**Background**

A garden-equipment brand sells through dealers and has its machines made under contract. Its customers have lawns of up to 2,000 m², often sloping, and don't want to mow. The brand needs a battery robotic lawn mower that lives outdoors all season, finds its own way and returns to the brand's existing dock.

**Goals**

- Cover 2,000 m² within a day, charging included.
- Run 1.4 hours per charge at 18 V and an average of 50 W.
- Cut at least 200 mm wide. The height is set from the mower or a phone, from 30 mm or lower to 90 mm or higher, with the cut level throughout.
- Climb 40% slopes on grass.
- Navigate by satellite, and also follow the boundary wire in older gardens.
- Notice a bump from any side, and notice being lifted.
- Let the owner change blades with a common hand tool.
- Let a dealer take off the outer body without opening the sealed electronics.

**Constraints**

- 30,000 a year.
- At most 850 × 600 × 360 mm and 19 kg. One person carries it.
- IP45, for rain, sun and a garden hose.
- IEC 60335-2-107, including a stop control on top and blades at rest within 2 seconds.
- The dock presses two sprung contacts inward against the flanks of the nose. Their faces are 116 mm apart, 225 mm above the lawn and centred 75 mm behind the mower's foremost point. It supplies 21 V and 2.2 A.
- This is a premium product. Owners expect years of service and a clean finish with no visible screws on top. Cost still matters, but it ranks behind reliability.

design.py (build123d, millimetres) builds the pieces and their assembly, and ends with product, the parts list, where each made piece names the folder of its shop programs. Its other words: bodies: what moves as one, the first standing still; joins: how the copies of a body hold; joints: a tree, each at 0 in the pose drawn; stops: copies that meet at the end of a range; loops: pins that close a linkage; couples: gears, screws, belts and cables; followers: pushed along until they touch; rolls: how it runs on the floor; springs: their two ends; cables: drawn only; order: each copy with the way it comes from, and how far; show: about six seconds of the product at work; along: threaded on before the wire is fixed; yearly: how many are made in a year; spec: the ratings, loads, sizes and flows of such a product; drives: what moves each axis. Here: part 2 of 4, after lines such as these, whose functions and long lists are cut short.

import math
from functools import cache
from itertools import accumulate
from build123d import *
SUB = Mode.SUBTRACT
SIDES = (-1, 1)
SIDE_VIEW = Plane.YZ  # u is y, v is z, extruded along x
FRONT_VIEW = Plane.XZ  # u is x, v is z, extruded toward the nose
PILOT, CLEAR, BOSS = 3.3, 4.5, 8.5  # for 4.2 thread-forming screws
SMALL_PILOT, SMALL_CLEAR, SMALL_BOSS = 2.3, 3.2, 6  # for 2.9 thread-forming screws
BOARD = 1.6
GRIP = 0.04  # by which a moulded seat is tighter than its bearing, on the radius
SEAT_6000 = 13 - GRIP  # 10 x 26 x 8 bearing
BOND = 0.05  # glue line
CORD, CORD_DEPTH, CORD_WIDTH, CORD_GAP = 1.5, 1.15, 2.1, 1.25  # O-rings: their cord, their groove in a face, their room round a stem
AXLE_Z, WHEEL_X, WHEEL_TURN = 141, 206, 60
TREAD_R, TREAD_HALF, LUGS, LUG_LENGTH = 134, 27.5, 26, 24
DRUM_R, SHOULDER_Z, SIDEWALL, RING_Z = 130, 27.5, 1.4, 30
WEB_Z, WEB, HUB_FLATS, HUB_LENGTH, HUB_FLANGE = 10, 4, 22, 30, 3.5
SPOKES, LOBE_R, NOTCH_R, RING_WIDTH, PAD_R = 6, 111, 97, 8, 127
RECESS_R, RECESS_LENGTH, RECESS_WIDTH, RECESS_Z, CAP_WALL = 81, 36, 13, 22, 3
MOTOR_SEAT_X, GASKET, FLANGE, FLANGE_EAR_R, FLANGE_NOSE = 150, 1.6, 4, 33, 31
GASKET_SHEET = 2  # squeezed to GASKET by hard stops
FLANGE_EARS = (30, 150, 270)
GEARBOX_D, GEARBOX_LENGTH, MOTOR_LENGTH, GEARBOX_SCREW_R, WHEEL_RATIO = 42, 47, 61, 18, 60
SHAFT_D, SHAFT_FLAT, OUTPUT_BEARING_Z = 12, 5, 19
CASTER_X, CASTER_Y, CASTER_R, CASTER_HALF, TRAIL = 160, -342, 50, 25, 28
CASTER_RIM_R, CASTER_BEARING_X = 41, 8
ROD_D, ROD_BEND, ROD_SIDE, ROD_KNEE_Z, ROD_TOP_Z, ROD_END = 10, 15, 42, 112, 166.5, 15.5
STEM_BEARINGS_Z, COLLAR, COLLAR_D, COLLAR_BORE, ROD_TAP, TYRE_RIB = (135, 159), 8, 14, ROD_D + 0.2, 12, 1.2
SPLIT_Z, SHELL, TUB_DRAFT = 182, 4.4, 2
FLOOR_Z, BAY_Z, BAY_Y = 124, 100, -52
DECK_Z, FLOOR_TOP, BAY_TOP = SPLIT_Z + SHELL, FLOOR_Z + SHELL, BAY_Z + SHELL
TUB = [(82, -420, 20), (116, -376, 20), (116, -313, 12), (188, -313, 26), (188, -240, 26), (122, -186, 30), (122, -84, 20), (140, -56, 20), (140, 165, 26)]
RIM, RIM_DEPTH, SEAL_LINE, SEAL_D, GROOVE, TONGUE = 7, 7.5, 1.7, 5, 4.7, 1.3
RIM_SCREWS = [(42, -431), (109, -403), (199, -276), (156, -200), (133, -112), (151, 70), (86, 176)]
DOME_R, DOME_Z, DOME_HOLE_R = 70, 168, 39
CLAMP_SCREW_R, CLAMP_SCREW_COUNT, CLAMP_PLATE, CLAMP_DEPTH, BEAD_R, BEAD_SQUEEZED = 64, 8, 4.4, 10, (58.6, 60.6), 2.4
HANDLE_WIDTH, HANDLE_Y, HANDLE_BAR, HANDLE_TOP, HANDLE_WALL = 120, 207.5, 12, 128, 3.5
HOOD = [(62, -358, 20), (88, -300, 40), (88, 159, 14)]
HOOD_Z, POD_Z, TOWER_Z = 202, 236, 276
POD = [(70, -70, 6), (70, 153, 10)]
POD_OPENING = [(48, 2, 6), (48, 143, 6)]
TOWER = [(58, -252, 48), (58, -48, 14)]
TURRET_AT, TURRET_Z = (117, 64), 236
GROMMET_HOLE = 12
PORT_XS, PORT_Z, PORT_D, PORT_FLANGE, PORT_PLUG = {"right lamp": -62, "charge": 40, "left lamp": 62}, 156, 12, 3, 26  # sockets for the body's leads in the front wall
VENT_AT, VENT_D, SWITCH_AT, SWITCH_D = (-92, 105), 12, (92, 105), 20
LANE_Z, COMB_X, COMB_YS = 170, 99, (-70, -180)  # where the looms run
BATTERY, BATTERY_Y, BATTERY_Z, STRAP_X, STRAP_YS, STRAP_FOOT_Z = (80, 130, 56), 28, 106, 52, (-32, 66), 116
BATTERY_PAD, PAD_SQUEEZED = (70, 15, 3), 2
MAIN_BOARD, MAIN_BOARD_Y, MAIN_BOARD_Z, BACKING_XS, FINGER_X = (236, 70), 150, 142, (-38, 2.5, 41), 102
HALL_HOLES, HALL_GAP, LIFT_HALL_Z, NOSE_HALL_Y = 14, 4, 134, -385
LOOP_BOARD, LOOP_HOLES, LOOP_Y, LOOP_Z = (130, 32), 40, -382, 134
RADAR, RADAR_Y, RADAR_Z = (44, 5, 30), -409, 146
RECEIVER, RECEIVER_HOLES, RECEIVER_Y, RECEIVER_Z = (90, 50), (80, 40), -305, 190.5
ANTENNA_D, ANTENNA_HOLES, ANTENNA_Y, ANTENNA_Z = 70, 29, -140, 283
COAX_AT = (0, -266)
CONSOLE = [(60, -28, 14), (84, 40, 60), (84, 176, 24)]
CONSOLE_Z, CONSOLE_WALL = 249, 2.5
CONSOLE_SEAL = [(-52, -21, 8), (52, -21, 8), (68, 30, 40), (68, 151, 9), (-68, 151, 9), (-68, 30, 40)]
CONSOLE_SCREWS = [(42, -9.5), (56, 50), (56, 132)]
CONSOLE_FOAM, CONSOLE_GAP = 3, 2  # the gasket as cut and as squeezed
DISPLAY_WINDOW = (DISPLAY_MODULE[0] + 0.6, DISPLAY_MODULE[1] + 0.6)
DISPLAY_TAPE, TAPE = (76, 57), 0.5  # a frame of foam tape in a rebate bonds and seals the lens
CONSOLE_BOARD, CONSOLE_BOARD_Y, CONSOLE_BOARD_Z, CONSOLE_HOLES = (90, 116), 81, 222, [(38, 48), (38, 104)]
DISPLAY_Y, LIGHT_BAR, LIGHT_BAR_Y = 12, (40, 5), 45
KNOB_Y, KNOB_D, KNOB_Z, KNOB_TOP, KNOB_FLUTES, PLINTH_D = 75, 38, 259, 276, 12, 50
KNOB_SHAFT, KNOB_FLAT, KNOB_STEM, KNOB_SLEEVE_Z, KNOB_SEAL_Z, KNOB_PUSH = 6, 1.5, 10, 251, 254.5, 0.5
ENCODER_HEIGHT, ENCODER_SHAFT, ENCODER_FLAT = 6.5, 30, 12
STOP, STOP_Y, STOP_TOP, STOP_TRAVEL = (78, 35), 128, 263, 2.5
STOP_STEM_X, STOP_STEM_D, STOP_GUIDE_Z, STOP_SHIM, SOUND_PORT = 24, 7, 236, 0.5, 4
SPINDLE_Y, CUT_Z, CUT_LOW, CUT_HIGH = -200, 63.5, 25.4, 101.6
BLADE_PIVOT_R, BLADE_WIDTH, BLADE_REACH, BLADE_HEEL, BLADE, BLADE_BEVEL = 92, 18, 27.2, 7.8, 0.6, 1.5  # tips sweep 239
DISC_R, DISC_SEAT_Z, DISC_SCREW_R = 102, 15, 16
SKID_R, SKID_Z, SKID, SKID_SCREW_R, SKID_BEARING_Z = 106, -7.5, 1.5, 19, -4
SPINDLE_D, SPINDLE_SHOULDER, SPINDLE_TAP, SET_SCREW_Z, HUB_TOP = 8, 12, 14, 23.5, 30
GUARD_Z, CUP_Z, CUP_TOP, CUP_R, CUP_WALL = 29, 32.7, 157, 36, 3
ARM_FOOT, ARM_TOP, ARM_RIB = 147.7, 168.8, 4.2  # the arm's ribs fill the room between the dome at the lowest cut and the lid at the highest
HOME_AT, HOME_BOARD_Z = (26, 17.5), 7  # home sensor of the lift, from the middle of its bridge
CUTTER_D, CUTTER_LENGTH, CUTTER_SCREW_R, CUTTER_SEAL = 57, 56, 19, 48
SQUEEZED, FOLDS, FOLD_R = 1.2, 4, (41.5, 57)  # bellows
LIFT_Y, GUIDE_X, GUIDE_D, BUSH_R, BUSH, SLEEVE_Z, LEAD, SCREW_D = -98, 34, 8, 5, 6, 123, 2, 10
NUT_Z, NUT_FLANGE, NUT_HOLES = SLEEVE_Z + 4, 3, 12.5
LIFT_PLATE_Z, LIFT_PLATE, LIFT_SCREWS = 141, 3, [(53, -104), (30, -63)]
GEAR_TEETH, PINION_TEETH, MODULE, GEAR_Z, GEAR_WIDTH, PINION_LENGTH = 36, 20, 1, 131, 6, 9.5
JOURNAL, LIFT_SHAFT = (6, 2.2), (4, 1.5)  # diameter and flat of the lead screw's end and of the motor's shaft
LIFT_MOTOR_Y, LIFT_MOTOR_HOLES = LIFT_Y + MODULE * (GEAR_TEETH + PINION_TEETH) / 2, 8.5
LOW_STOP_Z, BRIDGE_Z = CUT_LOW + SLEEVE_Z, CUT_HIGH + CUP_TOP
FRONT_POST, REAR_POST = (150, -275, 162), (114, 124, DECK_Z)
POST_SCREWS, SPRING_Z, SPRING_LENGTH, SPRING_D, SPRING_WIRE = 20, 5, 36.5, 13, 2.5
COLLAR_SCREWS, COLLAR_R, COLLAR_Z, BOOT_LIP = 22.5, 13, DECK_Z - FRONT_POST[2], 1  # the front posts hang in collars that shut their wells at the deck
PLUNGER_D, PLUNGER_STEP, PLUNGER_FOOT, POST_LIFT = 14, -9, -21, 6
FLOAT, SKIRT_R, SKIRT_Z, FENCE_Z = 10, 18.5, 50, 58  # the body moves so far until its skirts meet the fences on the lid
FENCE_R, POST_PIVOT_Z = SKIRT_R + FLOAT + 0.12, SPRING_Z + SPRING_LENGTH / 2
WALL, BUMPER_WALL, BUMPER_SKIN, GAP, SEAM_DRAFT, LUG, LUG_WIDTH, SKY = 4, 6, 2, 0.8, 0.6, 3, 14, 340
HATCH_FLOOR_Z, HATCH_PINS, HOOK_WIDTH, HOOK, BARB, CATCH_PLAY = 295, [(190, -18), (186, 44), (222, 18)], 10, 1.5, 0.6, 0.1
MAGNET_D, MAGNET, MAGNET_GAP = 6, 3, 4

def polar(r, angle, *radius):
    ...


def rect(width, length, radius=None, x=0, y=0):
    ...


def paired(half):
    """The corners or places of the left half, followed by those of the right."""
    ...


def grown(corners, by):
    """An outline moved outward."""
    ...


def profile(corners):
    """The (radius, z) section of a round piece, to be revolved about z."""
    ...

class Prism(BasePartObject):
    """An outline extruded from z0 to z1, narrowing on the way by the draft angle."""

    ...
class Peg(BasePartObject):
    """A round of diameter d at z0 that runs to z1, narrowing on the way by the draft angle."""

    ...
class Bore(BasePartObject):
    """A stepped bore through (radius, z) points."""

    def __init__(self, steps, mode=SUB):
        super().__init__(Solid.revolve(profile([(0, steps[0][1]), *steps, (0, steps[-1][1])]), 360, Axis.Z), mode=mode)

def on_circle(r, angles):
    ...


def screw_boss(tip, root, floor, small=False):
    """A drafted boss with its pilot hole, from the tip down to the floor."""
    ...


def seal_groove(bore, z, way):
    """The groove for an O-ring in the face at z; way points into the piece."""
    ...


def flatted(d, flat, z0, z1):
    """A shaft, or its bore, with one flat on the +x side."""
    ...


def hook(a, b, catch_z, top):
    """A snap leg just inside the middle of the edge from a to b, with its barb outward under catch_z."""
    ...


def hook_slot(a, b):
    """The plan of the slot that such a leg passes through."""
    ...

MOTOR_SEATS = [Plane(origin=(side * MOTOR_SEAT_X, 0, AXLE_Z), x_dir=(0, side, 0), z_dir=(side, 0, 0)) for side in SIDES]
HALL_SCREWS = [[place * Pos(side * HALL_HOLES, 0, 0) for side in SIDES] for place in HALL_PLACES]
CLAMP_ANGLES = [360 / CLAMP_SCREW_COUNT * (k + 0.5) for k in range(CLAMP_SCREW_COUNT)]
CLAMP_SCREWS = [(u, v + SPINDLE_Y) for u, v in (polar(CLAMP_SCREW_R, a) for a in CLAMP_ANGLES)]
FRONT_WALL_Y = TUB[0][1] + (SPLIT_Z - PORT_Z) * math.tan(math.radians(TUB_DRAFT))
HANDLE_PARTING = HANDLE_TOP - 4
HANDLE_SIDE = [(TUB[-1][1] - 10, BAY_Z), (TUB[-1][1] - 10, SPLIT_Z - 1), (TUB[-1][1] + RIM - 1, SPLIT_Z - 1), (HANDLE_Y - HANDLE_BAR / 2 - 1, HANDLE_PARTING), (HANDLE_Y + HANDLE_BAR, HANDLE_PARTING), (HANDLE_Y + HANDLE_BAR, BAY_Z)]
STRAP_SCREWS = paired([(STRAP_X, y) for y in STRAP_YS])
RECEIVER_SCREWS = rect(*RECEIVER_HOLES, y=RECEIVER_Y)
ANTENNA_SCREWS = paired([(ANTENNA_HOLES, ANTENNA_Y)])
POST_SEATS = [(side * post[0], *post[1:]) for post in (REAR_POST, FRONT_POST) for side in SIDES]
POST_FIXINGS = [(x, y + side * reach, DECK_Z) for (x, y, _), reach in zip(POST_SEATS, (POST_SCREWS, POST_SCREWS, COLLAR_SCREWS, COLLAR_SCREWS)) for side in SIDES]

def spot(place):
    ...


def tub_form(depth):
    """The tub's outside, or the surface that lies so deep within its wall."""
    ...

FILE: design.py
def handle():
    """The carrying grip behind the tub: a bar that is hollow from below, on two webs."""
    with BuildPart() as bar:
        Prism(rect(HANDLE_WIDTH + 4, HANDLE_BAR, 2, y=HANDLE_Y), HANDLE_PARTING, HANDLE_TOP, 3)
        fillet(bar.edges().group_by(Axis.Z)[-1], 1.7)
        Prism(rect(HANDLE_WIDTH + 4, HANDLE_BAR, 2, y=HANDLE_Y), HANDLE_PARTING, BAY_Z, 0.7)
    with BuildPart() as grip:
        for side in SIDES:
            Prism(rect(4.4, HANDLE_Y - TUB[-1][1] + 6, x=side * HANDLE_WIDTH / 2, y=(HANDLE_Y + TUB[-1][1] - 6) / 2), SPLIT_Z - 1, BAY_Z, 0.55)
        Prism(HANDLE_SIDE, -HANDLE_WIDTH, HANDLE_WIDTH, on=SIDE_VIEW, mode=Mode.INTERSECT)
        add(bar.part)
        for k in (-1, 0, 1):
            Prism(rect(HANDLE_WIDTH / 3 - 2.4, HANDLE_BAR - 2 * HANDLE_WALL + 0.6, 1, k * HANDLE_WIDTH / 3, HANDLE_Y), BAY_Z, HANDLE_TOP - HANDLE_WALL, 0.7, mode=SUB)
    return grip.part


def port_hole(x, out=1):
    """The hole for a socket in the front wall, and its pin so far outside."""
    return Pos(x, FRONT_WALL_Y, PORT_Z + 0.1) * Peg(PORT_D + 0.35, -SHELL - 1, out, -0.6, on=FRONT_VIEW, mode=Mode.PRIVATE)


def make_tub():
    with BuildPart() as rim:
        Prism(grown(paired(TUB), RIM), SPLIT_Z, SPLIT_Z - RIM_DEPTH, 1)
        with Locations(*paired(RIM_SCREWS)):
            Peg(12, SPLIT_Z, SPLIT_Z - 3)
            Peg(BOSS + 1, SPLIT_Z - 3, SPLIT_Z - 15, 1)
    with BuildPart() as tub:
        add(tub_form(0))
        add(rim.part)
        add(handle())
        # caster bosses, outside the seal, hung on three ribs
        for side in SIDES:
            x, lower, upper = side * CASTER_X, *STEM_BEARINGS_Z
            Prism([(x - side * 42, CASTER_Y + 27), (x - side * 42, CASTER_Y - 18), (x + side * 18, CASTER_Y - 18, 17), (x + side * 18, CASTER_Y + 27)], SPLIT_Z, SPLIT_Z - SHELL)
            with Locations((x, CASTER_Y)):
                Peg(33.5, SPLIT_Z - 1, lower, 0.7)
            for width, length, u, v in ((34, 3.6, -30, -8), (34, 3.6, -30, 8), (3.6, 20, 0, 22)):
                Prism(rect(width, length, x=x + side * u, y=CASTER_Y + v), SPLIT_Z - 1, lower + 2, 0.7)
            with Locations((x, CASTER_Y)):
                Bore([(13.5, lower - 0.1), (SEAT_6000, lower + 0.5), (SEAT_6000, lower + 8), (11.5, lower + 8), (11.7, upper), (SEAT_6000, upper), (SEAT_6000, upper + 8), (13.5, SPLIT_Z)])
        # seats for the wheel motors
        for seat in MOTOR_SEATS:
            with Locations(seat):
                Peg(GEARBOX_D + 10, 0, -14, -1)
                with on_circle(FLANGE_EAR_R, FLANGE_EARS):
                    screw_boss(0, -14, -12.5)
        add(tub_form(SHELL), mode=SUB)
        with Locations(*MOTOR_SEATS):
            Peg(GEARBOX_D + 2, 0, -20, 0.7, mode=SUB)
        # seal groove and rim screws
        with BuildPart(mode=SUB):
            Prism(grown(paired(TUB), SEAL_LINE + 2.8), SPLIT_Z, SPLIT_Z - GROOVE, 1)
            Prism(grown(paired(TUB), SEAL_LINE - 2.8), SPLIT_Z, SPLIT_Z - GROOVE, -1, mode=SUB)
        with Locations(*paired(RIM_SCREWS)):
            Peg(PILOT, SPLIT_Z, SPLIT_Z - 13.5, 0.55, mode=SUB)
        # dome for the cutting unit
        with Locations((0, SPINDLE_Y)):
            Peg(2 * DOME_HOLE_R, DOME_Z, DOME_Z + SHELL, mode=SUB)
        with Locations(*CLAMP_SCREWS):
            Peg(SMALL_BOSS, DOME_Z + 9.8, DOME_Z + 1, -1)
            Peg(SMALL_PILOT, DOME_Z, DOME_Z + 8.3, 0.55, mode=SUB)
        # floor bosses
        with Locations(*paired(LIFT_SCREWS)):
            screw_boss(LIFT_PLATE_Z, FLOOR_TOP - 1, FLOOR_TOP - 0.5)
        with Locations(*STRAP_SCREWS):
            screw_boss(STRAP_FOOT_Z, BAY_TOP - 1, BAY_TOP - 0.5)
        with Locations(*(spot(s) for board in HALL_SCREWS[:2] for s in board), *paired([(LOOP_HOLES, LOOP_Y)])):
            screw_boss(LIFT_HALL_Z, FLOOR_TOP - 1, FLOOR_TOP - 1.2, small=True)
        # battery cradle
        for y in (BATTERY_Y - 40, BATTERY_Y + 24, BATTERY_Y + 54):
            Prism(rect(BATTERY[0] + 16, 2.6, y=y), BAY_TOP - 1, BATTERY_Z + 10, 1)
        Prism(rect(2.6, BATTERY[1] + 14, y=BATTERY_Y), BAY_TOP - 1, BATTERY_Z + 10, 1)
        Prism(rect(BATTERY[0] + 0.4, BATTERY[1] + 0.4, y=BATTERY_Y), BATTERY_Z, SPLIT_Z, -2, mode=SUB)
        # slotted posts for the main board, slotted ribs for the radar
        for side in SIDES:
            Prism(rect(6.4, BOARD + 6, x=side * (MAIN_BOARD[0] / 2 + 0.1), y=MAIN_BOARD_Y), BAY_TOP - 1, MAIN_BOARD_Z, 0.7)
            Prism(rect(8, BOARD + 0.2, x=side * (MAIN_BOARD[0] / 2 - 3.9), y=MAIN_BOARD_Y), MAIN_BOARD_Z - MAIN_BOARD[1] / 2, MAIN_BOARD_Z, -0.5, mode=SUB)
            for x in (RADAR[0] / 2 - 7, RADAR[0] / 2 + 1.5):
                Prism(rect(2.8, 14, x=side * x, y=RADAR_Y), FLOOR_TOP - 1, RADAR_Z + 8, 0.7)
        Prism(rect(RADAR[0] - 6, RADAR[1] + 0.2, y=RADAR_Y), RADAR_Z - RADAR[2] / 2, RADAR_Z + 8, -0.55, mode=SUB)
        # ribs behind the main board, between its soldered pins
        for x in BACKING_XS:
            Prism(rect(3.2, 10, x=x, y=MAIN_BOARD_Y + BOARD / 2 + 5), BAY_TOP - 1, MAIN_BOARD_Z + 26, 0.52)
        # stiffening ribs on the floor; they end 20 ahead of the main board, to leave room for its plugs
        for x, y0, y1, floor in ((92, -330, -60, FLOOR_TOP), (72, 30, 128, BAY_TOP), (112, 30, 128, BAY_TOP)):
            for side in SIDES:
                Prism(rect(2.8, y1 - y0, x=side * x, y=(y0 + y1) / 2), floor - 1, floor + 10, 1)
        for y, x0, x1, floor in ((-329, 0, 112, FLOOR_TOP), (-295, 0, 118, FLOOR_TOP), (-240, 84, 160, FLOOR_TOP), (-160, 84, 118, FLOOR_TOP), (-122, 28, 118, FLOOR_TOP), (-80, 66, 118, FLOOR_TOP),
                                 (36, 64, 135, BAY_TOP), (82, 64, 135, BAY_TOP), (128, 0, 135, BAY_TOP)):
            for side in SIDES:
                Prism(rect(x1 - x0 + 1, 2.8, x=side * (x0 + x1) / 2, y=y), floor - 1, floor + 8, 1)
        # rings that keep the lift's gears on their shafts
        for y, (d, _) in ((LIFT_Y, JOURNAL), (LIFT_MOTOR_Y, LIFT_SHAFT)):
            with Locations((0, y)):
                Peg(d + 3.6, FLOOR_TOP, GEAR_Z - 0.5)
                Peg(d + 0.6, FLOOR_TOP, GEAR_Z - 0.5, mode=SUB)
        # combs that carry the looms; the lid closes them
        with Locations(*paired([(COMB_X, y) for y in COMB_YS])):
            Prism(rect(26, 2.2), SPLIT_Z - 1, FLOOR_TOP - 1, -0.6)
            Prism(rect(19, 8), LANE_Z - 3, SPLIT_Z, -1, mode=SUB)
        # sockets, vent and main switch
        add([port_hole(x) for x in PORT_XS.values()], mode=SUB)
        for place, d in ((VENT_AT, VENT_D), (SWITCH_AT, SWITCH_D)):
            with Locations(place):
                Peg(d + 0.2, BAY_Z, BAY_TOP, mode=SUB)
    return tub.part


@cache
def lid_form(depth):
    """The raised parts of the lid, or the surface that lies so deep within their wall."""
    with BuildPart() as form:
        for plan, top in ((paired(HOOD), HOOD_Z), (paired(POD), POD_Z), (paired(TOWER), TOWER_Z)):
            Prism(grown(plan, -depth), top - depth, SPLIT_Z, -1.5)
        for side in SIDES:
            Prism(grown(rect(74, 48, 6, side * (TURRET_AT[0] - 26), TURRET_AT[1]), -0.75 * depth), TURRET_Z - depth, SPLIT_Z, -1.5)
    return form.part


def post_well(depth):
    """The cup that a lift plunger slides in, or the surface that lies so deep within its wall."""
    seat, d = FRONT_POST[2], depth
    return [(10 - d, seat + PLUNGER_FOOT - 3 + d), (10.4 - d, seat + PLUNGER_STEP - 3 + d), (12.7 - d, seat + PLUNGER_STEP - 3 + d), (12.9 - d, seat - 3.3 + d), (COLLAR_R + 2.6 - d, seat - 3.3 + d), (COLLAR_R + 3 - d, SPLIT_Z), (COLLAR_R + 3 - d, DECK_Z)]


def fence(top):
    """The ring round a post that ends the body's float."""
    with BuildPart() as ring:
        Peg(2 * FENCE_R + 5, top, DECK_Z - 1, -0.55)
        Peg(2 * FENCE_R, top, DECK_Z - 1, 0.55, mode=SUB)
    return ring.part

def make_chassis_lid():
    with BuildPart() as fences:  # open toward the middle, so that they drain
        for x, y, z in POST_SEATS:
            add(Pos(x, y) * fence(z + FENCE_Z))
        Prism(rect(2 * REAR_POST[0] - 38, 80, y=REAR_POST[1]), DECK_Z - 1, SKY, -1, mode=SUB)
        Prism(rect(2 * FRONT_POST[0], 8, y=FRONT_POST[1]), DECK_Z - 1, SKY, -1, mode=SUB)
    with BuildPart() as lid:
        Prism(grown(paired(TUB), RIM), SPLIT_Z, DECK_Z, 1)
        with Locations(*paired(RIM_SCREWS)):
            Peg(12, SPLIT_Z, DECK_Z, 1)
        add(lid_form(0))
        add(lid_form(SHELL), mode=SUB)
        # tongue that presses the cord seal
        with BuildPart():
            Prism(grown(paired(TUB), SEAL_LINE + 1.2), SPLIT_Z, SPLIT_Z - TONGUE)
            Prism(grown(paired(TUB), SEAL_LINE - 1.2), SPLIT_Z, SPLIT_Z - TONGUE, mode=SUB)
        with Locations(*paired(RIM_SCREWS)):
            Peg(CLEAR, SPLIT_Z, DECK_Z, mode=SUB)
        add(fences.part)
        # wells for the front posts; their floors stay closed, and collar and boot shut their mouths
        seat = FRONT_POST[2]
        with Locations(*(p[:2] for p in POST_SEATS[2:])):
            Bore(post_well(0), mode=Mode.ADD)
            Bore([(PLUNGER_D / 2 + 0.15, seat + PLUNGER_FOOT - 0.5), (PLUNGER_D / 2 + 0.25, seat + PLUNGER_STEP), (9.8, seat + PLUNGER_STEP), (10, seat - 0.3), (COLLAR_R - 0.1, seat - 0.3), (COLLAR_R + 0.2, DECK_Z - 0.4), (COLLAR_R + 0.6, DECK_Z)])
        for x, y, z in POST_FIXINGS:
            with Locations((x, y)):
                Peg(BOSS, z - 13, z - 1, -1)
                Peg(PILOT, z, z - 11, 0.55, mode=SUB)
        # sensor boards, receiver, antenna
        for board in HALL_SCREWS[2:5]:
            z = board[0].position.Z + BOARD
            with Locations(*(spot(s) for s in board)):
                Peg(SMALL_BOSS, z + 9.5, z + 6, -1)
                screw_boss(z, z + HALL_GAP + 1, z + 7.2, small=True)
        with Locations(*RECEIVER_SCREWS):
            screw_boss(RECEIVER_Z, HOOD_Z - 2, HOOD_Z - SHELL, small=True)
        with Locations(*ANTENNA_SCREWS):
            screw_boss(ANTENNA_Z, TOWER_Z - 1, TOWER_Z - 1, small=True)
        with Locations(COAX_AT):
            Peg(GROMMET_HOLE, HOOD_Z - SHELL, HOOD_Z, mode=SUB)
        # socket that steadies the lift's bridge
        with Locations((0, LIFT_Y)):
            Peg(15.6, BRIDGE_Z + 8.5, TOWER_Z - SHELL, -1)
            Bore([(6.5, BRIDGE_Z + 8.5), (5.75, BRIDGE_Z + 9.5), (5.65, TOWER_Z - SHELL)])
        # console opening, inside a lip that locates the gasket
        with BuildPart():
            Prism(grown(CONSOLE_SEAL, -4.7), POD_Z, POD_Z + 1.5)
            Prism(grown(CONSOLE_SEAL, -6.5), POD_Z, POD_Z + 1.5, mode=SUB)
        Prism(paired(POD_OPENING), POD_Z - SHELL, POD_Z, mode=SUB)
        with Locations(*paired(CONSOLE_SCREWS)):
            Peg(CLEAR, POD_Z - SHELL, POD_Z, mode=SUB)
        # fingers that hold the main board and the radar down
        for side in SIDES:
            Prism(rect(2.6, 12, x=side * FINGER_X, y=MAIN_BOARD_Y), SPLIT_Z + 1, MAIN_BOARD_Z + MAIN_BOARD[1] / 2 + 0.1, 1)
        Prism(rect(14, 2.8, y=RADAR_Y), SPLIT_Z + 1, RADAR_Z + RADAR[2] / 2 + 0.1, 1)
        # stiffening ribs on the deck
        for y, reach in ((-320, 116), (-230, 150), (-160, 118), (-100, 118), (-20, 136), (16, 136)):
            for side in SIDES:
                Prism(rect(reach - 84, 2.4, x=side * (reach + 84) / 2, y=y), DECK_Z - 1, DECK_Z + 7, 1)
    return lid.part


STRAP_Z = BATTERY_Z + BATTERY[2] + PAD_SQUEEZED


def strap_section(depth):
    top, x = STRAP_Z + depth, BATTERY[0] / 2 + 0.5 + depth
    return paired([(x, top, 0.5 + depth), (x + 2, STRAP_FOOT_Z + depth, 3.5 - depth), (STRAP_X + 6, STRAP_FOOT_Z + depth), (STRAP_X + 6, STRAP_FOOT_Z - 1)])


def make_battery_strap():
    with BuildPart() as strap:
        Prism(rect(2 * STRAP_X + 11, 18), STRAP_FOOT_Z, SPLIT_Z, 1)
        Prism(strap_section(3), -10, 10, on=FRONT_VIEW, mode=Mode.INTERSECT)
        Prism(strap_section(0), -10, 10, on=FRONT_VIEW, mode=SUB)
        Prism(rect(BATTERY[0], 2.2), STRAP_Z + 2, STRAP_Z + 7, 1)
        with Locations(*paired([(STRAP_X, 0)])):
            Peg(CLEAR, STRAP_FOOT_Z, STRAP_FOOT_Z + 3, mode=SUB)
    return strap.part


# ---------------------------------------------------------------- console
@cache
def console_form(depth):
    with BuildPart() as form:
        Prism(grown(paired(CONSOLE), -depth), CONSOLE_Z - 9, CONSOLE_Z - depth, 6)
        with Locations((0, KNOB_Y)):
            Peg(PLINTH_D + 4 - 2 * depth, CONSOLE_Z - depth - 1, KNOB_Z - 1 - depth, 14)
    return form.part


def make_console():
    under = CONSOLE_Z - CONSOLE_WALL
    with BuildPart() as console:
        add(console_form(0))
        add(console_form(CONSOLE_WALL), mode=SUB)
        with BuildPart():  # wall that presses the gasket
            Prism(grown(CONSOLE_SEAL, -0.5), POD_Z + CONSOLE_GAP, under + 1, -1)
            Prism(grown(CONSOLE_SEAL, -2.5), POD_Z + CONSOLE_GAP, under + 1, 1, mode=SUB)
        with Locations(*paired(CONSOLE_SCREWS)):
            screw_boss(POD_Z, under + 1, under)
        with Locations(*paired(CONSOLE_HOLES)):
            screw_boss(CONSOLE_BOARD_Z, under + 1, under, small=True)
        with Locations(*paired([(STOP_STEM_X, STOP_Y)])):
            Peg(STOP_STEM_D + 5.4, STOP_GUIDE_Z, under + 1, -1)
            Peg(STOP_STEM_D + 0.4, STOP_GUIDE_Z, CONSOLE_Z, -0.5, mode=SUB)
            Peg(STOP_STEM_D + 0.2 + 2 * CORD_GAP, CONSOLE_Z - CORD_WIDTH, CONSOLE_Z, mode=SUB)
        Prism(rect(2 * CONSOLE_SEAL[3][0] - 3, 1.9, y=STOP_Y - STOP[1] / 2 + 1.5), under + 1, POD_Z + 3, 1)  # under the stop button's edge
        with Locations((0, STOP_Y)):
            Peg(SOUND_PORT, under, CONSOLE_Z, mode=SUB)
        with Locations((0, KNOB_Y)):
            Peg(KNOB_STEM + 5.2, KNOB_SLEEVE_Z, KNOB_Z - 2, -1)
            Peg(KNOB_STEM + 0.4, KNOB_SLEEVE_Z, KNOB_SEAL_Z, -0.5, mode=SUB)
            Peg(KNOB_STEM + 2 * CORD_GAP, KNOB_SEAL_Z, KNOB_Z, -0.55, mode=SUB)
        Prism(rect(*DISPLAY_WINDOW, 0.5, y=DISPLAY_Y), under, CONSOLE_Z, mode=SUB)
        Prism(grown(rect(*DISPLAY_TAPE, 3.5, y=DISPLAY_Y), 0.3), CONSOLE_Z, CONSOLE_Z - TAPE, 5, mode=SUB)
        Prism(rect(*LIGHT_BAR, 2, y=LIGHT_BAR_Y), under, CONSOLE_Z, mode=SUB)
    return console.part


def make_console_gasket():
    with BuildPart() as gasket:
        Prism(grown(CONSOLE_SEAL, 1), 0, CONSOLE_FOAM)
        Prism(grown(CONSOLE_SEAL, -4.5), 0, CONSOLE_FOAM, mode=SUB)
    return gasket.part


def make_display_tape():
    """Closed-cell acrylic foam, adhesive on both faces: it lets the console grow in the sun under the glass."""
    with BuildPart() as tape:
        Prism(rect(*DISPLAY_TAPE, 3.5), 0, TAPE)
        Prism(rect(*DISPLAY_WINDOW, 0.5), 0, TAPE, mode=SUB)
    return tape.part


def make_light_bar():
    """Carries the status LEDs' light up through the console."""
    with BuildPart() as bar:
        Prism(rect(*LIGHT_BAR, 2), 0, CONSOLE_WALL + 0.5)
        Prism(rect(LIGHT_BAR[0] + 3, LIGHT_BAR[1] + 2, 2), -1.5, 0)
        with GridLocations(14, 1, 3, 1):
            Peg(3.6, -1.5, CONSOLE_BOARD_Z + 2 - CONSOLE_Z + CONSOLE_WALL, 1)
    return bar.part


def make_stop_button():
    """Its stems, their guides and their O-rings are assembled with silicone grease"""
    skirt = CONSOLE_Z + STOP_TRAVEL
    with BuildPart() as button:
        Prism(rect(*STOP, 8), skirt, STOP_TOP, 8)
        fillet(button.edges().group_by(Axis.Z)[-1], 2.5)
        Prism(grown(rect(*STOP, 8), -2), skirt, STOP_TOP - 2, 8, mode=SUB)
        with Locations(*paired([(STOP_STEM_X, 0)])):
            Peg(STOP_STEM_D, STOP_GUIDE_Z, STOP_TOP - 1, -0.5)
            Peg(SMALL_PILOT + 0.1, STOP_GUIDE_Z, STOP_TOP - 2, 0.55, mode=SUB)
        Prism(rect(1.4, STOP[1] - 4), STOP_TOP - 1, skirt + 3, 1)
    return button.part


ENCODER_TOP = CONSOLE_BOARD_Z + ENCODER_HEIGHT + ENCODER_SHAFT
KNOB_FOOT = ENCODER_TOP - ENCODER_FLAT + 0.5


def make_jog_wheel():
    """Its stem and its O-ring are assembled with silicone grease"""
    r, foot = KNOB_D / 2, KNOB_FOOT
    with BuildPart() as knob:
        revolve(profile([(0, KNOB_TOP - 0.8), (r - 8, KNOB_TOP - 0.8), (r - 7, KNOB_TOP), (r - 2.5, KNOB_TOP, 2), (r - 0.8, KNOB_Z + 4), (r + 1.5, KNOB_Z + 3), (r + 1.7, KNOB_Z),
                         (r - 2.8, KNOB_Z), (r - 4.6, KNOB_TOP - 2.6, 1), (0, KNOB_TOP - 2.6)]), Axis.Z)
        with PolarLocations(r + 1.6, KNOB_FLUTES):
            Peg(6, KNOB_Z + 4.5, KNOB_TOP, -1, mode=SUB)
        Peg(KNOB_STEM - 0.14, foot, KNOB_TOP - 2, -0.55)
        with PolarLocations(KNOB_STEM / 2, 4):  # ribs that keep the O-ring down
            Prism(rect(2, 1.2), KNOB_Z - 2, KNOB_TOP - 2, -0.55)
        add(flatted(KNOB_SHAFT - 0.06, KNOB_FLAT - 0.03, foot, ENCODER_TOP), mode=SUB)
        Peg(KNOB_SHAFT + 0.5, foot, ENCODER_TOP - 5, 1, mode=SUB)
        with Locations((-0.7, 0)):
            Peg(4.2, ENCODER_TOP, KNOB_TOP - 2.6, 0.55, mode=SUB)
    return knob.part


# ---------------------------------------------------------------- drive wheels
def wheel_place(side):
    return Plane(origin=(side * WHEEL_X, 0, AXLE_Z), x_dir=(0, *polar(1, 180 - WHEEL_TURN)), z_dir=(side, 0, 0)).location


SPOKE_ANGLES = [360 / SPOKES * k for k in range(SPOKES)]
CAP = [polar(r, a + b, *radius) for a in SPOKE_ANGLES for r, b, *radius in ((LOBE_R - 1, -14, 2), (LOBE_R, -5), (LOBE_R, 5), (LOBE_R - 1, 14, 2), (NOTCH_R, 20, 3), (NOTCH_R, 40, 3))]
CAP_SLOT = [(LOBE_R - 0.1, -3.4), (LOBE_R - 2.4, -3.4), (LOBE_R - 2.4, 3.4), (LOBE_R - 0.1, 3.4)]  # a blade frees the catch through it
SLOTTED_CAP = [corner for k, a in enumerate(SPOKE_ANGLES) for corner in (*CAP[6 * k:6 * k + 2], *(polar(r, a + b) for r, b in CAP_SLOT), *CAP[6 * k + 2:6 * k + 6])]
CAP_EDGES = [[polar(r, a + b) for r, b in CAP_SLOT[1:3]] for a in SPOKE_ANGLES]
RING_LOBE = [(LOBE_R + RING_WIDTH, -15.5, 4), (LOBE_R + RING_WIDTH + 1.5, -5), (LOBE_R + RING_WIDTH + 1.5, 5), (LOBE_R + RING_WIDTH, 15.5, 4)]
RING_PAD = [(PAD_R - 1, 18.5, 3), (PAD_R + 0.5, 30, 120), (PAD_R - 1, 41.5, 3)]
RING_NOTCH = [(NOTCH_R + RING_WIDTH, 22, 4), (NOTCH_R + RING_WIDTH, 38, 4)]
RING = [polar(r, a + b, *radius) for k, a in enumerate(SPOKE_ANGLES) for r, b, *radius in RING_LOBE + (RING_NOTCH if k % 2 else RING_PAD)]
RING_DRAFT, HUB_END = 12, WEB_Z - HUB_LENGTH


def hexagon(flats):
    return [polar(flats / math.sqrt(3), 60 * k, 1) for k in range(6)]


@cache
def make_drive_wheel():
    with BuildPart() as wheel:
        revolve(profile([(DRUM_R, -TREAD_HALF), (DRUM_R - 1, SHOULDER_Z), (0, SHOULDER_Z), (0, SHOULDER_Z - 3), (DRUM_R - 5.2, SHOULDER_Z - 3), (DRUM_R - 4.2, -TREAD_HALF)]), Axis.Z)
        Prism(RING, SHOULDER_Z, RING_Z, RING_DRAFT)
        with PolarLocations(0, SPOKES // 2, 180 / SPOKES):  # cored under the ring's broad pads
            Prism(rect(PAD_R - NOTCH_R - 7, 38, 3, x=(PAD_R + NOTCH_R - 1) / 2), SHOULDER_Z - 3, RING_Z - 3, 10, mode=SUB)
        # dish for the cap
        Prism(grown(CAP, 3.4), WEB_Z, RING_Z - 1, -1)
        # hub and ribs
        Prism(hexagon(HUB_FLATS + 7), WEB_Z + 1, HUB_END + HUB_FLANGE, 0.7)
        with PolarLocations(0, 2 * SPOKES, 180 / (2 * SPOKES)):
            Prism(rect(80, 3.2, x=52), WEB_Z + 1, HUB_END + 6, 0.7)
        with PolarLocations(0, SPOKES, 180 / SPOKES):
            Prism(rect(DRUM_R - NOTCH_R, 3, x=(DRUM_R + NOTCH_R) / 2 - 2.5), SHOULDER_Z, -TREAD_HALF, 0.7)
        Prism(grown(CAP, GAP / 2), WEB_Z + WEB, RING_Z, -SEAM_DRAFT, mode=SUB)
        for edge in CAP_EDGES:
            Prism(hook_slot(*edge), WEB_Z, WEB_Z + WEB, mode=SUB)
        with BuildPart():
            Peg(2 * 93.4, WEB_Z + 1, HUB_END + 6, 0.7)
            Peg(2 * 90.2, WEB_Z + 1, HUB_END + 6, -0.7, mode=SUB)
        Prism(hexagon(HUB_FLATS), WEB_Z, HUB_END, mode=SUB)  # moulded round the hub
        Peg(SHAFT_D + 0.4, WEB_Z, WEB_Z + WEB, mode=SUB)
    return wheel.part


def lug_places(row):
    return PolarLocations(TREAD_R, LUGS, 180 / LUGS * (row > 0))


TREAD_LUG = [(-2, -4.2), (AXLE_Z - TREAD_R, -1.6), (AXLE_Z - TREAD_R, 1.6), (-2, 4.2)]


def make_tyre():
    with BuildPart() as tyre:
        revolve(profile([(DRUM_R, -TREAD_HALF), (TREAD_R - 0.8, -TREAD_HALF), (TREAD_R, 0), (TREAD_R - 0.8, SHOULDER_Z + SIDEWALL, 2), (90, SHOULDER_Z + SIDEWALL), (90, SHOULDER_Z), (DRUM_R - 1, SHOULDER_Z)]), Axis.Z)
        Prism(RING, SHOULDER_Z, RING_Z, RING_DRAFT, mode=SUB)
        for row in SIDES:
            with lug_places(row):
                Prism(TREAD_LUG, 0, row * LUG_LENGTH, 1)  # the rows meet at the parting
    return tyre.part


@cache
def cap_form(depth):
    """All under the cap's face, lowered by depth."""
    with BuildPart() as form:
        revolve(profile([(0, 0), (125, 0), (125, RING_Z - 0.5 - depth), (43, RING_Z - 5.5 - depth), (0, RING_Z - 5.5 - depth)]), Axis.Z)
        with BuildPart() as boss:
            Prism([polar(41.5, a, 20) for a in SPOKE_ANGLES], RING_Z - 6.5 - depth, RING_Z + 1 - depth, 42)
            fillet(boss.edges().group_by(Axis.Z)[-1], 3)
        fillet([e for e in form.edges() if abs(e.center().Z - (RING_Z - 5.5 - depth)) < 0.01 and e.length < 100], 5)
        with PolarLocations(RECESS_R, SPOKES):
            Prism(rect(RECESS_LENGTH, RECESS_WIDTH, 3), RECESS_Z - depth, RING_Z + 1 - depth, -38, mode=SUB)
        for a in SPOKE_ANGLES:  # facets between the spokes
            facet = [(60, RING_Z - 4 - depth), (112, RING_Z - 9.5 - depth), (112, RING_Z + 3), (60, RING_Z + 3)]
            with BuildPart(mode=SUB):
                with Locations(Rot(0, 0, a + 30)):
                    Prism(facet, -40, 40, on=FRONT_VIEW)
                    Prism([(66, -1.5), (110, -17), (110, 17), (66, 1.5)], RING_Z - 10 - depth, RING_Z + 3 - depth, -35, mode=Mode.INTERSECT)
    return form.part


def cap_outline():
    return Prism(SLOTTED_CAP, WEB_Z - CATCH_PLAY, RING_Z + 2, SEAM_DRAFT, mode=Mode.PRIVATE)


def make_wheel_cap():
    with BuildPart() as fittings:
        add([hook(*edge, WEB_Z, RING_Z) for edge in CAP_EDGES])
        with BuildPart():  # ring that seats on the wheel's web
            Peg(96, WEB_Z + WEB, RING_Z, -1)
            Peg(92.6, WEB_Z + WEB, RING_Z, 1, mode=SUB)
        add(cap_form(CAP_WALL / 2), mode=Mode.INTERSECT)
    with BuildPart() as cap:
        add(cap_form(0))
        add(cap_form(CAP_WALL), mode=SUB)
        add(cap_outline(), mode=Mode.INTERSECT)
        add(fittings.part)
    return cap.part


def make_reflector():
    with BuildPart() as reflector:
        with Locations((RECESS_R, 0)):
            Prism(rect(RECESS_LENGTH - 0.4, RECESS_WIDTH - 0.4, 3), RECESS_Z, RECESS_Z + 2.5, 3)
    return reflector.part


def hub_bore(z0, z1):
    return flatted(SHAFT_D + 0.05, SHAFT_FLAT + 0.03, z0, z1)


def make_wheel_hub():
    with BuildPart() as hub:
        Prism(hexagon(HUB_FLATS), HUB_END, WEB_Z)
        Peg(HUB_FLATS + 7, HUB_END, HUB_END + HUB_FLANGE)
        add(hub_bore(HUB_END, WEB_Z), mode=SUB)
    return hub.part


GEARBOX_SCREWS = [45 + 90 * k for k in range(4)]


def make_motor_flange():
    """Carries the gearmotor, its outboard bearing and its lip seal."""
    with BuildPart() as flange:
        with BuildSketch():
            Circle(GEARBOX_D / 2 + 6)
            with on_circle(FLANGE_EAR_R, FLANGE_EARS):
                Circle(6)
            for a in FLANGE_EARS:
                Rectangle(FLANGE_EAR_R, 12, rotation=a, align=(Align.MIN, Align.CENTER))
        extrude(amount=FLANGE)
        with on_circle(FLANGE_EAR_R, FLANGE_EARS):  # pads that set the gasket's squeeze
            Peg(BOSS + 1, 0, -GASKET)
            Peg(CLEAR, FLANGE / 2, -GASKET, -0.55, mode=SUB)
            Peg(CLEAR, FLANGE / 2, FLANGE, mode=SUB)
        Peg(29.8, 1, FLANGE_NOSE, 0.7)
        with BuildPart():  # ribs
            with PolarLocations(20, 4):
                Prism(rect(14, 3), 1, FLANGE_NOSE, 1)
            Peg(53, 1, FLANGE_NOSE - 4, 27, mode=Mode.INTERSECT)
        Bore([(11.05, 0), (11.05, 3), (10.8, OUTPUT_BEARING_Z), (12 - GRIP, OUTPUT_BEARING_Z), (12 - GRIP, OUTPUT_BEARING_Z + 6), (12.44, OUTPUT_BEARING_Z + 6), (12.5, FLANGE_NOSE - 1), (12.9, FLANGE_NOSE)])
        with on_circle(GEARBOX_SCREW_R, GEARBOX_SCREWS):
            Peg(3.4, 0, FLANGE, mode=SUB)
    return flange.part


def make_motor_gasket():
    with BuildPart() as gasket:
        Peg(GEARBOX_D + 11, 0, GASKET_SHEET)
        Peg(GEARBOX_D + 1, 0, GASKET_SHEET, mode=SUB)
    return gasket.part


# ---------------------------------------------------------------- casters
def rod_corners():
    return [(0, 0, ROD_TOP_Z), (0, 0, ROD_KNEE_Z), (ROD_SIDE, TRAIL, ROD_KNEE_Z), (ROD_SIDE, TRAIL, CASTER_R), (-ROD_END, TRAIL, CASTER_R)]


ROD_ENDS = [Plane(origin=rod_corners()[0], z_dir=(0, 0, -1)), Plane(origin=rod_corners()[-1], z_dir=(1, 0, 0))]


def make_caster_rod():
    with BuildPart() as rod:
        with BuildLine() as path:
            FilletPolyline(*rod_corners(), radius=ROD_BEND)
        with BuildSketch(Plane.XY.offset(ROD_TOP_Z)):
            Circle(ROD_D / 2)
        sweep(path=path.wire())
        chamfer([edge for face in rod.faces().filter_by(GeomType.PLANE) for edge in face.edges()], 0.5)
        for end in ROD_ENDS:
            Peg(5, 0, ROD_TAP, on=end, mode=SUB)
            Peg(4.2, ROD_TAP, ROD_TAP + 2, on=end, mode=SUB)
    return rod.part


def make_caster_wheel():
    """Closed and smooth toward the axle's free end, and ribbed toward the rod."""
    b, r, h = CASTER_BEARING_X, CASTER_RIM_R, CASTER_HALF
    bore, rim = [(11.5, b), (13 + BOND, b), (13 + BOND, b + 8), (13.4, b + 12)], [(r - 0.3, h), (r, 3), (r - TYRE_RIB, 1.5)]
    pocket = [(15.8, b + 12), (16.3, -b - 9.5), (20.5, 3 - h, 2), (r - 3.3, 3 - h, 1), (r - 2.8, h)]
    with BuildPart() as wheel:
        revolve(profile([(11.3, 0), *bore, *pocket, *rim, *((u, -v) for u, v in rim[::-1]), (19, -h, 3), (14.5, -b - 12), *((u, -v) for u, v in bore[::-1])]), Axis.Z)
        with BuildPart():
            with PolarLocations((r + 13) / 2, 6):
                Prism(rect(r - 17, 2.5), 1 - h, b + 10, 0.55)
            Peg(40, -h, -b - 8, 40, mode=SUB)
    return wheel.part


def make_caster_tyre():
    """Drawn as moulded; it is stretched over the rim, and its rib lies in the rim's groove."""
    r, h = CASTER_RIM_R - 0.9, CASTER_HALF
    with BuildPart() as tyre:
        with BuildSketch(Plane.XZ):
            with BuildLine():
                Polyline((r + 4, h), (r + 0.2, h), (r, 3), (r - TYRE_RIB, 1.5), (r - TYRE_RIB, -1.5), (r, -3), (r + 0.2, -h), (r + 4, -h))
                ThreePointArc((r + 4, -h), (CASTER_R, 0), (r + 4, h))
            make_face()
        revolve(axis=Axis.Z)
    return tyre.part


def rod_tube(length):
    with BuildPart() as tube:
        Peg(COLLAR_D, 0, length)
        Peg(COLLAR_BORE, 0, length, mode=SUB)
    return tube.part


def make_rod_collar():
    return rod_tube(COLLAR)


def make_bearing_spacer():
    return rod_tube(2 * CASTER_BEARING_X)


# ---------------------------------------------------------------- cutting unit
ARM = LIFT_Y - SPINDLE_Y
THIRDS = [120 * k for k in range(3)]
BETWEEN = [60 + a for a in THIRDS]
CUP_FLOOR, NUT_SEAT_TOP, NUT_SCREWS = CUP_Z + 3.5, NUT_Z + 6, paired([(NUT_HOLES, 0)])
HOME_MAGNET_Z = CUP_TOP + HOME_BOARD_Z - MAGNET - 2


def arm_rib(a, b, z0, z1):
    """A drafted rib between two places, from the arm's plate up or down."""
    run = Vector(b) - Vector(a)
    with Locations(Pos((Vector(a) + Vector(b)) / 2) * Rot(0, 0, math.degrees(math.atan2(run.Y, run.X)))):
        Prism(rect(run.length, ARM_RIB), z0, z1, 0.6)


ARM_RIBS = [((side * x0, y0), (side * x1, ARM)) for side in SIDES for x0, y0, x1 in ((GUIDE_X - 0.7, 2, GUIDE_X), (21, 25, -GUIDE_X + 5))]
CABLE_NOTCH = rect(24, 12, x=-CUP_R + 5, y=-14)


def make_motor_cup():
    foot_r, seat = CUP_R - 1.2, BUSH_R + BOND
    with BuildPart() as ribs:  # straight ones take the bending, crossed ones the twist
        for ends in ARM_RIBS:
            arm_rib(*ends, CUP_TOP, ARM_TOP)
            arm_rib(*ends, CUP_TOP, SLEEVE_Z + 3)
        Prism([(-9, ARM_FOOT), (-9, ARM_TOP), (ARM - 20, ARM_TOP), (ARM - 14, CUP_TOP), (ARM + 9, CUP_TOP), (ARM + 9, SLEEVE_Z + 3), (DOME_R + 7, SLEEVE_Z + 3), (DOME_R + 6, ARM_FOOT)], -50, 50, on=SIDE_VIEW, mode=Mode.INTERSECT)
    with BuildPart() as cup:
        Peg(2 * CUP_R, CUP_TOP, CUP_Z, 0.55)
        Peg(2 * CUP_R, CUP_TOP, ARM_TOP, 0.55)
        Prism(paired([(CUP_R - 1, -8), (GUIDE_X + 8, 6, 8), (GUIDE_X + 8, ARM + 11, 8)]), CUP_TOP, CUP_TOP - CUP_WALL)
        add(ribs.part)
        with Locations((HOME_AT[0], ARM + HOME_AT[1])):  # tab and peg for the home sensor's magnet
            Prism(paired([(5.5, -10), (5.5, 5.5, 5)]), CUP_TOP, CUP_TOP - CUP_WALL)
            Peg(MAGNET_D + 3, CUP_TOP, HOME_MAGNET_Z + MAGNET, 1)
            Peg(MAGNET_D + 2 * BOND, HOME_MAGNET_Z, HOME_MAGNET_Z + MAGNET, mode=SUB)
            Peg(MAGNET_D - 1, CUP_TOP, HOME_MAGNET_Z, mode=SUB)
        Prism(rect(2 * GUIDE_X, 3.2, y=ARM), CUP_TOP - 1, SLEEVE_Z + 8, 0.7)
        with Locations(*paired([(GUIDE_X, ARM)])):
            Peg(GUIDE_D + 7, CUP_TOP - 1, SLEEVE_Z, 0.6)
            Bore([(seat + 0.3, SLEEVE_Z), (seat, SLEEVE_Z + 0.3), (seat, SLEEVE_Z + BUSH), (BUSH_R - 0.4, SLEEVE_Z + BUSH), (BUSH_R - 0.7, CUP_TOP - BUSH),
                  (seat, CUP_TOP - BUSH), (seat, CUP_TOP - 0.3), (seat + 0.3, CUP_TOP)])
        with Locations((0, ARM)):
            Peg(20, CUP_TOP - 1, NUT_Z, 0.6)
            Bore([(7.5, NUT_Z), (7.08, NUT_Z + 0.5), (7.08, NUT_SEAT_TOP), (7.35, CUP_TOP)])
            with Locations(*NUT_SCREWS):
                screw_boss(NUT_Z, CUP_TOP - 1, NUT_Z + 22, small=True)
        Peg(2 * (foot_r - CUP_WALL), CUP_FLOOR, ARM_TOP, -0.55, mode=SUB)
        Prism(CABLE_NOTCH, CUP_TOP, ARM_TOP, -2, mode=SUB)
        Peg(22.2, CUP_Z, CUP_FLOOR, mode=SUB)
        add(seal_groove(CUTTER_SEAL, CUP_FLOOR, -1), mode=SUB)
        with on_circle(CUTTER_SCREW_R, BETWEEN):
            Peg(CLEAR, CUP_Z, CUP_FLOOR, mode=SUB)
    return cup.part


def make_disc_guard():
    """Keeps clippings off the bellows and clamps its foot."""
    top = CUP_Z - SQUEEZED
    with BuildPart() as guard:
        revolve(profile([(12, GUARD_Z), (50, GUARD_Z, 1), (53, GUARD_Z - 3), (55, GUARD_Z - 3), (54.9, top, 3), (25, top), (25, CUP_Z), (12, CUP_Z)]), Axis.Z)
        with on_circle(CUTTER_SCREW_R, BETWEEN):
            Peg(CLEAR, GUARD_Z, CUP_Z, mode=SUB)
    return guard.part


BELLOWS_LENGTH, FOLD_HALF = DOME_Z - CUT_Z - CUP_Z + SQUEEZED, 1.3


def bellows_face(way):
    """The inner (-1) or outer (1) face of the folds, from the foot up."""
    low, high = 5.5, BELLOWS_LENGTH - 5.5
    return [(FOLD_R[k % 2] + way * FOLD_HALF, low + (high - low) * k / (2 * FOLDS), 1.8 + 1.2 * way * (k % 2 * 2 - 1) / 2) for k in range(2 * FOLDS + 1)]


def make_bellows():
    """The bead under its upper lip lies in the clamp ring's groove."""
    lip, top, r, (inner, outer) = SQUEEZED + 0.3, BELLOWS_LENGTH, FOLD_R[0], BEAD_R
    bead = [(inner, top - lip), (inner, top - BEAD_SQUEEZED - 0.6, 0.7), (outer, top - BEAD_SQUEEZED - 0.6, 0.7), (outer, top)]
    with BuildPart() as bellows:
        revolve(profile([(26, 0), (r + FOLD_HALF, 0), *bellows_face(1), (r + FOLD_HALF, top - lip), *bead, (r - FOLD_HALF, top), *bellows_face(-1)[::-1], (r - FOLD_HALF, lip), (26, lip)]), Axis.Z)
    return bellows.part


def make_clamp_ring():
    """A channel, so that it stays flat between its screws."""
    inner, outer = BEAD_R[0] - 0.3, BEAD_R[1] + 0.6
    with BuildPart() as ring:
        revolve(profile([(56, -SQUEEZED), (56.1, -CLAMP_PLATE), (57.8, -CLAMP_PLATE), (57.9, -CLAMP_DEPTH), (60.3, -CLAMP_DEPTH), (60.5, -CLAMP_PLATE), (67.2, -CLAMP_PLATE), (67.3, -CLAMP_DEPTH), (69.3, -CLAMP_DEPTH),
                         (69.5, 0), (outer, 0), (outer, -BEAD_SQUEEZED), (inner, -BEAD_SQUEEZED), (inner, -SQUEEZED)]), Axis.Z)
        with on_circle(CLAMP_SCREW_R, CLAMP_ANGLES):
            Peg(SMALL_CLEAR, -CLAMP_PLATE, 0, -0.55, mode=SUB)
    return ring.part


def make_lift_frame():
    top = LIFT_PLATE_Z + LIFT_PLATE
    with BuildPart() as frame:
        Prism(paired([(60, LIFT_Y - 14, 7), (60, LIFT_Y + 4, 7), (34, LIFT_MOTOR_Y + 15, 7)]), LIFT_PLATE_Z, top)
        with Locations(*paired([(GUIDE_X, LIFT_Y)])):
            Peg(GUIDE_D + 6, top, LOW_STOP_Z, 1)
            Peg(GUIDE_D + 0.05, top, LOW_STOP_Z, mode=SUB)
            Peg(CLEAR, LIFT_PLATE_Z, top, mode=SUB)
        with Locations((0, LIFT_Y)):
            Peg(18, top, top + 3.5, 1)
            Bore([(5.3, LIFT_PLATE_Z), (5.3, top - 1.5), (6.5 - GRIP, top - 1.5), (6.5 - GRIP, top + 3.2), (6.8, top + 3.5)])
        with Locations((0, LIFT_MOTOR_Y)):
            Peg(7.1, LIFT_PLATE_Z, top, mode=SUB)
            with Locations(*paired([(LIFT_MOTOR_HOLES, 0)])):
                Peg(3.4, LIFT_PLATE_Z, top, mode=SUB)
        with Locations(*paired(LIFT_SCREWS)):
            Peg(CLEAR, LIFT_PLATE_Z, top, mode=SUB)
        for side in SIDES:
            Prism(rect(2.2, 50, x=side * 20, y=LIFT_Y + 14), top, top + 4, 1)
    return frame.part

def make_lift_bridge():
    """Ties the guides' upper ends, stops the cup, carries the home sensor, and takes the lead screw's upward thrust in a second bearing."""
    ears, top = [(HOME_AT[0] + side * HALL_HOLES, HOME_AT[1]) for side in SIDES], 11.5
    with BuildPart() as bridge:
        Prism(rect(2 * GUIDE_X + 20, 24, 3), 0, 3)
        for x, y in ears:
            Prism([(x - 4, 10), (x + 4, 10), (x + 4, y + 4, 3), (x - 4, y + 4, 3)], 0, 3)
        for side in SIDES:
            Prism(rect(2 * GUIDE_X + 12, 2.8, y=side * 10.3), 3, top, 1)
        with Locations(*paired([(GUIDE_X, 0)])):
            Peg(GUIDE_D + 5, 3, 6, 1)
            Prism(rect(2.6, 20), 3, 6, 1)
            Peg(GUIDE_D + 0.05, 0, 3, mode=SUB)
            Peg(CLEAR, 3, 6, mode=SUB)
        Peg(19.4, 3, 8, 1)
        Peg(11, 8, top, 1)
        Bore([(6.8, 0), (6.5 - GRIP, 0.3), (6.5 - GRIP, 5), (5.2, 5), (5.2, 5.3), (3.3, 5.3), (3.2, top)])
        with Locations(*ears):
            screw_boss(HOME_BOARD_Z, 3, 0, small=True)
    return bridge.part


GUIDE_FOOT = LIFT_PLATE_Z + LIFT_PLATE
GUIDE_LENGTH, GUIDE_TAP = BRIDGE_Z + 3 - GUIDE_FOOT, 10


def spur(teeth, bore, flat, hub, length):
    """An involute gear, 20 degrees, with 0.15 of backlash in the pair and a flatted bore."""
    pitch, angle = MODULE * teeth / 2, math.radians(20)
    base, root, tip = pitch * math.cos(angle), pitch - 1.25 * MODULE, pitch + MODULE
    involute = lambda r: math.tan(math.acos(base / r)) - math.acos(base / r)
    half = lambda r: math.degrees((math.pi * MODULE / 2 - 0.08) / (2 * pitch) + involute(pitch) - involute(max(r, base)))
    edges = []
    for a in (360 / teeth * k for k in range(teeth)):
        rise, fall = ([Vector(polar(r, a + way * half(r))) for r in (root, pitch - 0.3, pitch + 0.4, tip)] for way in SIDES)
        edges += [Edge.make_spline(rise), Edge.make_line(rise[-1], fall[-1]), Edge.make_spline(fall[::-1]), Edge.make_line(fall[0], polar(root, a + 360 / teeth - half(root)))]
    with BuildPart() as gear:
        extrude(Face(Wire(edges)), GEAR_WIDTH, dir=(0, 0, 1))
        for face, way in ((0, 1), (GEAR_WIDTH, -1)):  # cored to a web
            with BuildPart(mode=SUB):
                Peg(2 * root - 4.4, face, face + way * 1.8, 2)
                Peg(hub, face, face + way * 1.8, -2, mode=SUB)
        Peg(hub - 0.2, GEAR_WIDTH - 1, length, 1)
        add(flatted(bore - 0.06, flat - 0.03, 0, length), mode=SUB)
    return gear.part


def make_lift_gear():
    return spur(GEAR_TEETH, *JOURNAL, 10.5, GEAR_WIDTH)


def make_lift_pinion():
    return spur(PINION_TEETH, *LIFT_SHAFT, 8, PINION_LENGTH)


HUB_FOOT = SKID_BEARING_Z + 0.3  # short of the bearing's face, so that the screw clamps its inner ring
HUB_STEPS = [(5, HUB_FOOT), (5, SKID_BEARING_Z + 8), (7, SKID_BEARING_Z + 8), (7, DISC_SEAT_Z), (21, DISC_SEAT_Z), (21, DISC_SEAT_Z + 5), (11, DISC_SEAT_Z + 5), (11, HUB_TOP)]


HUB_BORE = 5.5


def make_disc_hub():
    """The skid screw passes through it into the motor's shaft and draws it against the shaft's shoulder; the set screw takes the torque."""
    with BuildPart() as hub:
        revolve(profile([(HUB_BORE / 2, HUB_FOOT), *HUB_STEPS, (SPINDLE_D / 2 + 0.01, HUB_TOP), (SPINDLE_D / 2 + 0.01, DISC_SEAT_Z - 2), (HUB_BORE / 2, DISC_SEAT_Z - 2.75)]), Axis.Z)
        chamfer(hub.edges().filter_by(GeomType.CIRCLE).filter_by(lambda e: e.radius in (5, 11) and not HUB_FOOT + 1 < e.arc_center.Z < HUB_TOP - 1), 0.5)
        with on_circle(DISC_SCREW_R, BETWEEN):
            Peg(4, DISC_SEAT_Z, DISC_SEAT_Z + 5, mode=SUB)
        Peg(4, 0, 12, on=Plane(origin=(0, 0, SET_SCREW_Z), z_dir=(1, 0, 0)), mode=SUB)
    return hub.part


def disc_face(depth):
    """The disc's upper face from the middle outward, or the face that lies so deep under it."""
    return [(7.1, DISC_SEAT_Z - depth), (29 - depth / 2, DISC_SEAT_Z - depth, 4 - depth), (40 - depth / 2, 7 - depth, 2 + depth), (DISC_R - depth * 0.9, 7 - depth, 4 - depth), (DISC_R + 0.3 - depth * 0.9, 1.5)]


def make_cutting_disc():
    with BuildPart() as disc:
        revolve(profile(disc_face(0) + disc_face(3)[::-1]), Axis.Z)
        with on_circle(BLADE_PIVOT_R, THIRDS):
            Peg(11, 5, 1.2, 2)
            Peg(11, 5, 12, 2)
            Peg(5, 1.2, 10, mode=SUB)
        with PolarLocations(0, 6, 30):
            Prism([(27, 14.5), (40, 6), (DISC_R - 6, 6), (DISC_R - 6, 7.5)], -1.1, 1.1, on=FRONT_VIEW)
        with on_circle(DISC_SCREW_R, BETWEEN):
            Peg(CLEAR, DISC_SEAT_Z - 3, DISC_SEAT_Z, mode=SUB)
    return disc.part


BLADE_PLAN = [(-BLADE_HEEL, -5, 1), (-3, -BLADE_WIDTH / 2, 1), (BLADE_REACH, -BLADE_WIDTH / 2), (BLADE_REACH, BLADE_WIDTH / 2), (-3, BLADE_WIDTH / 2, 1), (-BLADE_HEEL, 5, 1)]
BLADE_HOLE, BLADE_SHOULDER, BLADE_SOCKET = 6.3, 6, 2.5


def make_blade():
    with BuildPart() as blade:
        Prism(BLADE_PLAN, 0, BLADE)
        for side in SIDES:  # both long edges cut
            edge = side * BLADE_WIDTH / 2
            Prism([(edge, 0), (edge - side * BLADE_BEVEL, BLADE), (edge, BLADE)], -BLADE_HEEL, BLADE_REACH, on=SIDE_VIEW, mode=SUB)
        Peg(BLADE_HOLE, 0, BLADE, mode=SUB)
    return blade.part


BLADE_SCREW = [(0, -2.4), (5, -2.4), (5.5, -1.9), (5.5, 0), (BLADE_SHOULDER / 2, 0), (BLADE_SHOULDER / 2, 1.2), (1.8, 1.2), (1.8, 1.9), (2, 1.9), (2, 7.8), (1.6, 8.2), (0, 8.2)]


def make_blade_screw():
    with BuildPart() as screw:
        revolve(profile(BLADE_SCREW), Axis.Z)
        Prism([polar(BLADE_SOCKET / math.sqrt(3), 60 * k) for k in range(6)], -2.4, -0.4, mode=SUB)
    return screw.part


SKID_RISE, SKID_HOLE, SKID_BORE = 2.5, 13, 26.4  # the blade screws come out through the three holes


def skid_face(depth):
    """Flat under the blade screws, and stepped up outside them to stiffen the rim."""
    shift = depth * 0.27
    return [(99 - shift, SKID_Z + depth, 4 - depth), (103.3 - shift, SKID_Z + SKID_RISE + depth, 2.5 + depth), (SKID_R, SKID_Z + SKID_RISE + depth)]


def make_skid_plate():
    with BuildPart() as plate:
        revolve(profile([(SKID_BORE / 2, SKID_Z), *skid_face(0), *skid_face(SKID)[::-1], (SKID_BORE / 2, SKID_Z + SKID)]), Axis.Z)
        with on_circle(BLADE_PIVOT_R, THIRDS):
            Peg(SKID_HOLE, -10, 0, mode=SUB)
        with on_circle(SKID_SCREW_R, THIRDS):
            Peg(SMALL_CLEAR, -10, 0, mode=SUB)
    return plate.part


def make_skid_housing():
    foot, top = SKID_Z + SKID, SKID_BEARING_Z + 8
    with BuildPart() as housing:
        revolve(profile([(13.4, foot), (24, foot), (24, foot + 2.5), (15.8, foot + 2.5), (15.5, top + 2), (10.5, top + 2), (10.5, top), (SEAT_6000, top), (SEAT_6000, top - 7)]), Axis.Z)
        with on_circle(SKID_SCREW_R, THIRDS):
            Peg(SMALL_BOSS + 1.4, foot + 1, top + 2, 1)
            Peg(SMALL_PILOT + 0.1, foot, top + 2, 0.55, mode=SUB)
    return housing.part


SKID_CAP_Z = SKID_Z - 5


def make_skid_cap():
    """Its ring shuts the bearing's outer ring in."""
    with BuildPart() as cap:
        revolve(profile([(0, SKID_CAP_Z), (24.8, SKID_CAP_Z, 3), (25, SKID_Z), (12.8, SKID_Z), (12.7, SKID_BEARING_Z - 0.1), (11.2, SKID_BEARING_Z - 0.1), (11, SKID_CAP_Z + 1.7, 1), (0, SKID_CAP_Z + 1.7)]), Axis.Z)
        with on_circle(SKID_SCREW_R, THIRDS):
            Peg(SMALL_CLEAR, SKID_CAP_Z, SKID_Z, mode=SUB)
            Peg(6.4, SKID_CAP_Z, SKID_Z - 2.2, mode=SUB)
    return cap.part


# ---------------------------------------------------------------- posts
POST_PLATE, CUFF_R, POST_SEAL = 3, 12, 29
SPIGOT_R = SPRING_D / 2 - SPRING_WIRE - BOND


def post_flange(reach, r, z):
    """A plate with two ears for screws."""
    Prism(paired([(5, -reach - 5, 4), (r + 3, 0, 14), (5, reach + 5, 4)]), z, z + POST_PLATE)
    with Locations((0, -reach), (0, reach)):
        Peg(CLEAR, z, z + POST_PLATE, mode=SUB)


SPIGOT = [(PLUNGER_D / 2, SPRING_Z), (SPIGOT_R, SPRING_Z), (SPIGOT_R, SPRING_Z + 7.5), (3.6, SPRING_Z + 8), (0, SPRING_Z + 8)]


def make_post_base():
    with BuildPart() as base:
        post_flange(POST_SCREWS, CUFF_R + 1, 0)
        Peg(2 * CUFF_R, POST_PLATE, POST_PLATE + 5, 0.7)
        Peg(2 * CUFF_R - 4, POST_PLATE, POST_PLATE + 5, -0.7, mode=SUB)
        revolve(profile([(0, 0), (PLUNGER_D / 2 + 0.1, 0), *SPIGOT]), Axis.Z)
        Peg(3.6, 0, SPRING_Z + 6, 1, mode=SUB)
    return base.part


BOOT_FOOT, BOOT_R, BOOT_FLANGE_R, CLAMP_R = COLLAR_Z + POST_PLATE, 16, 19, 21
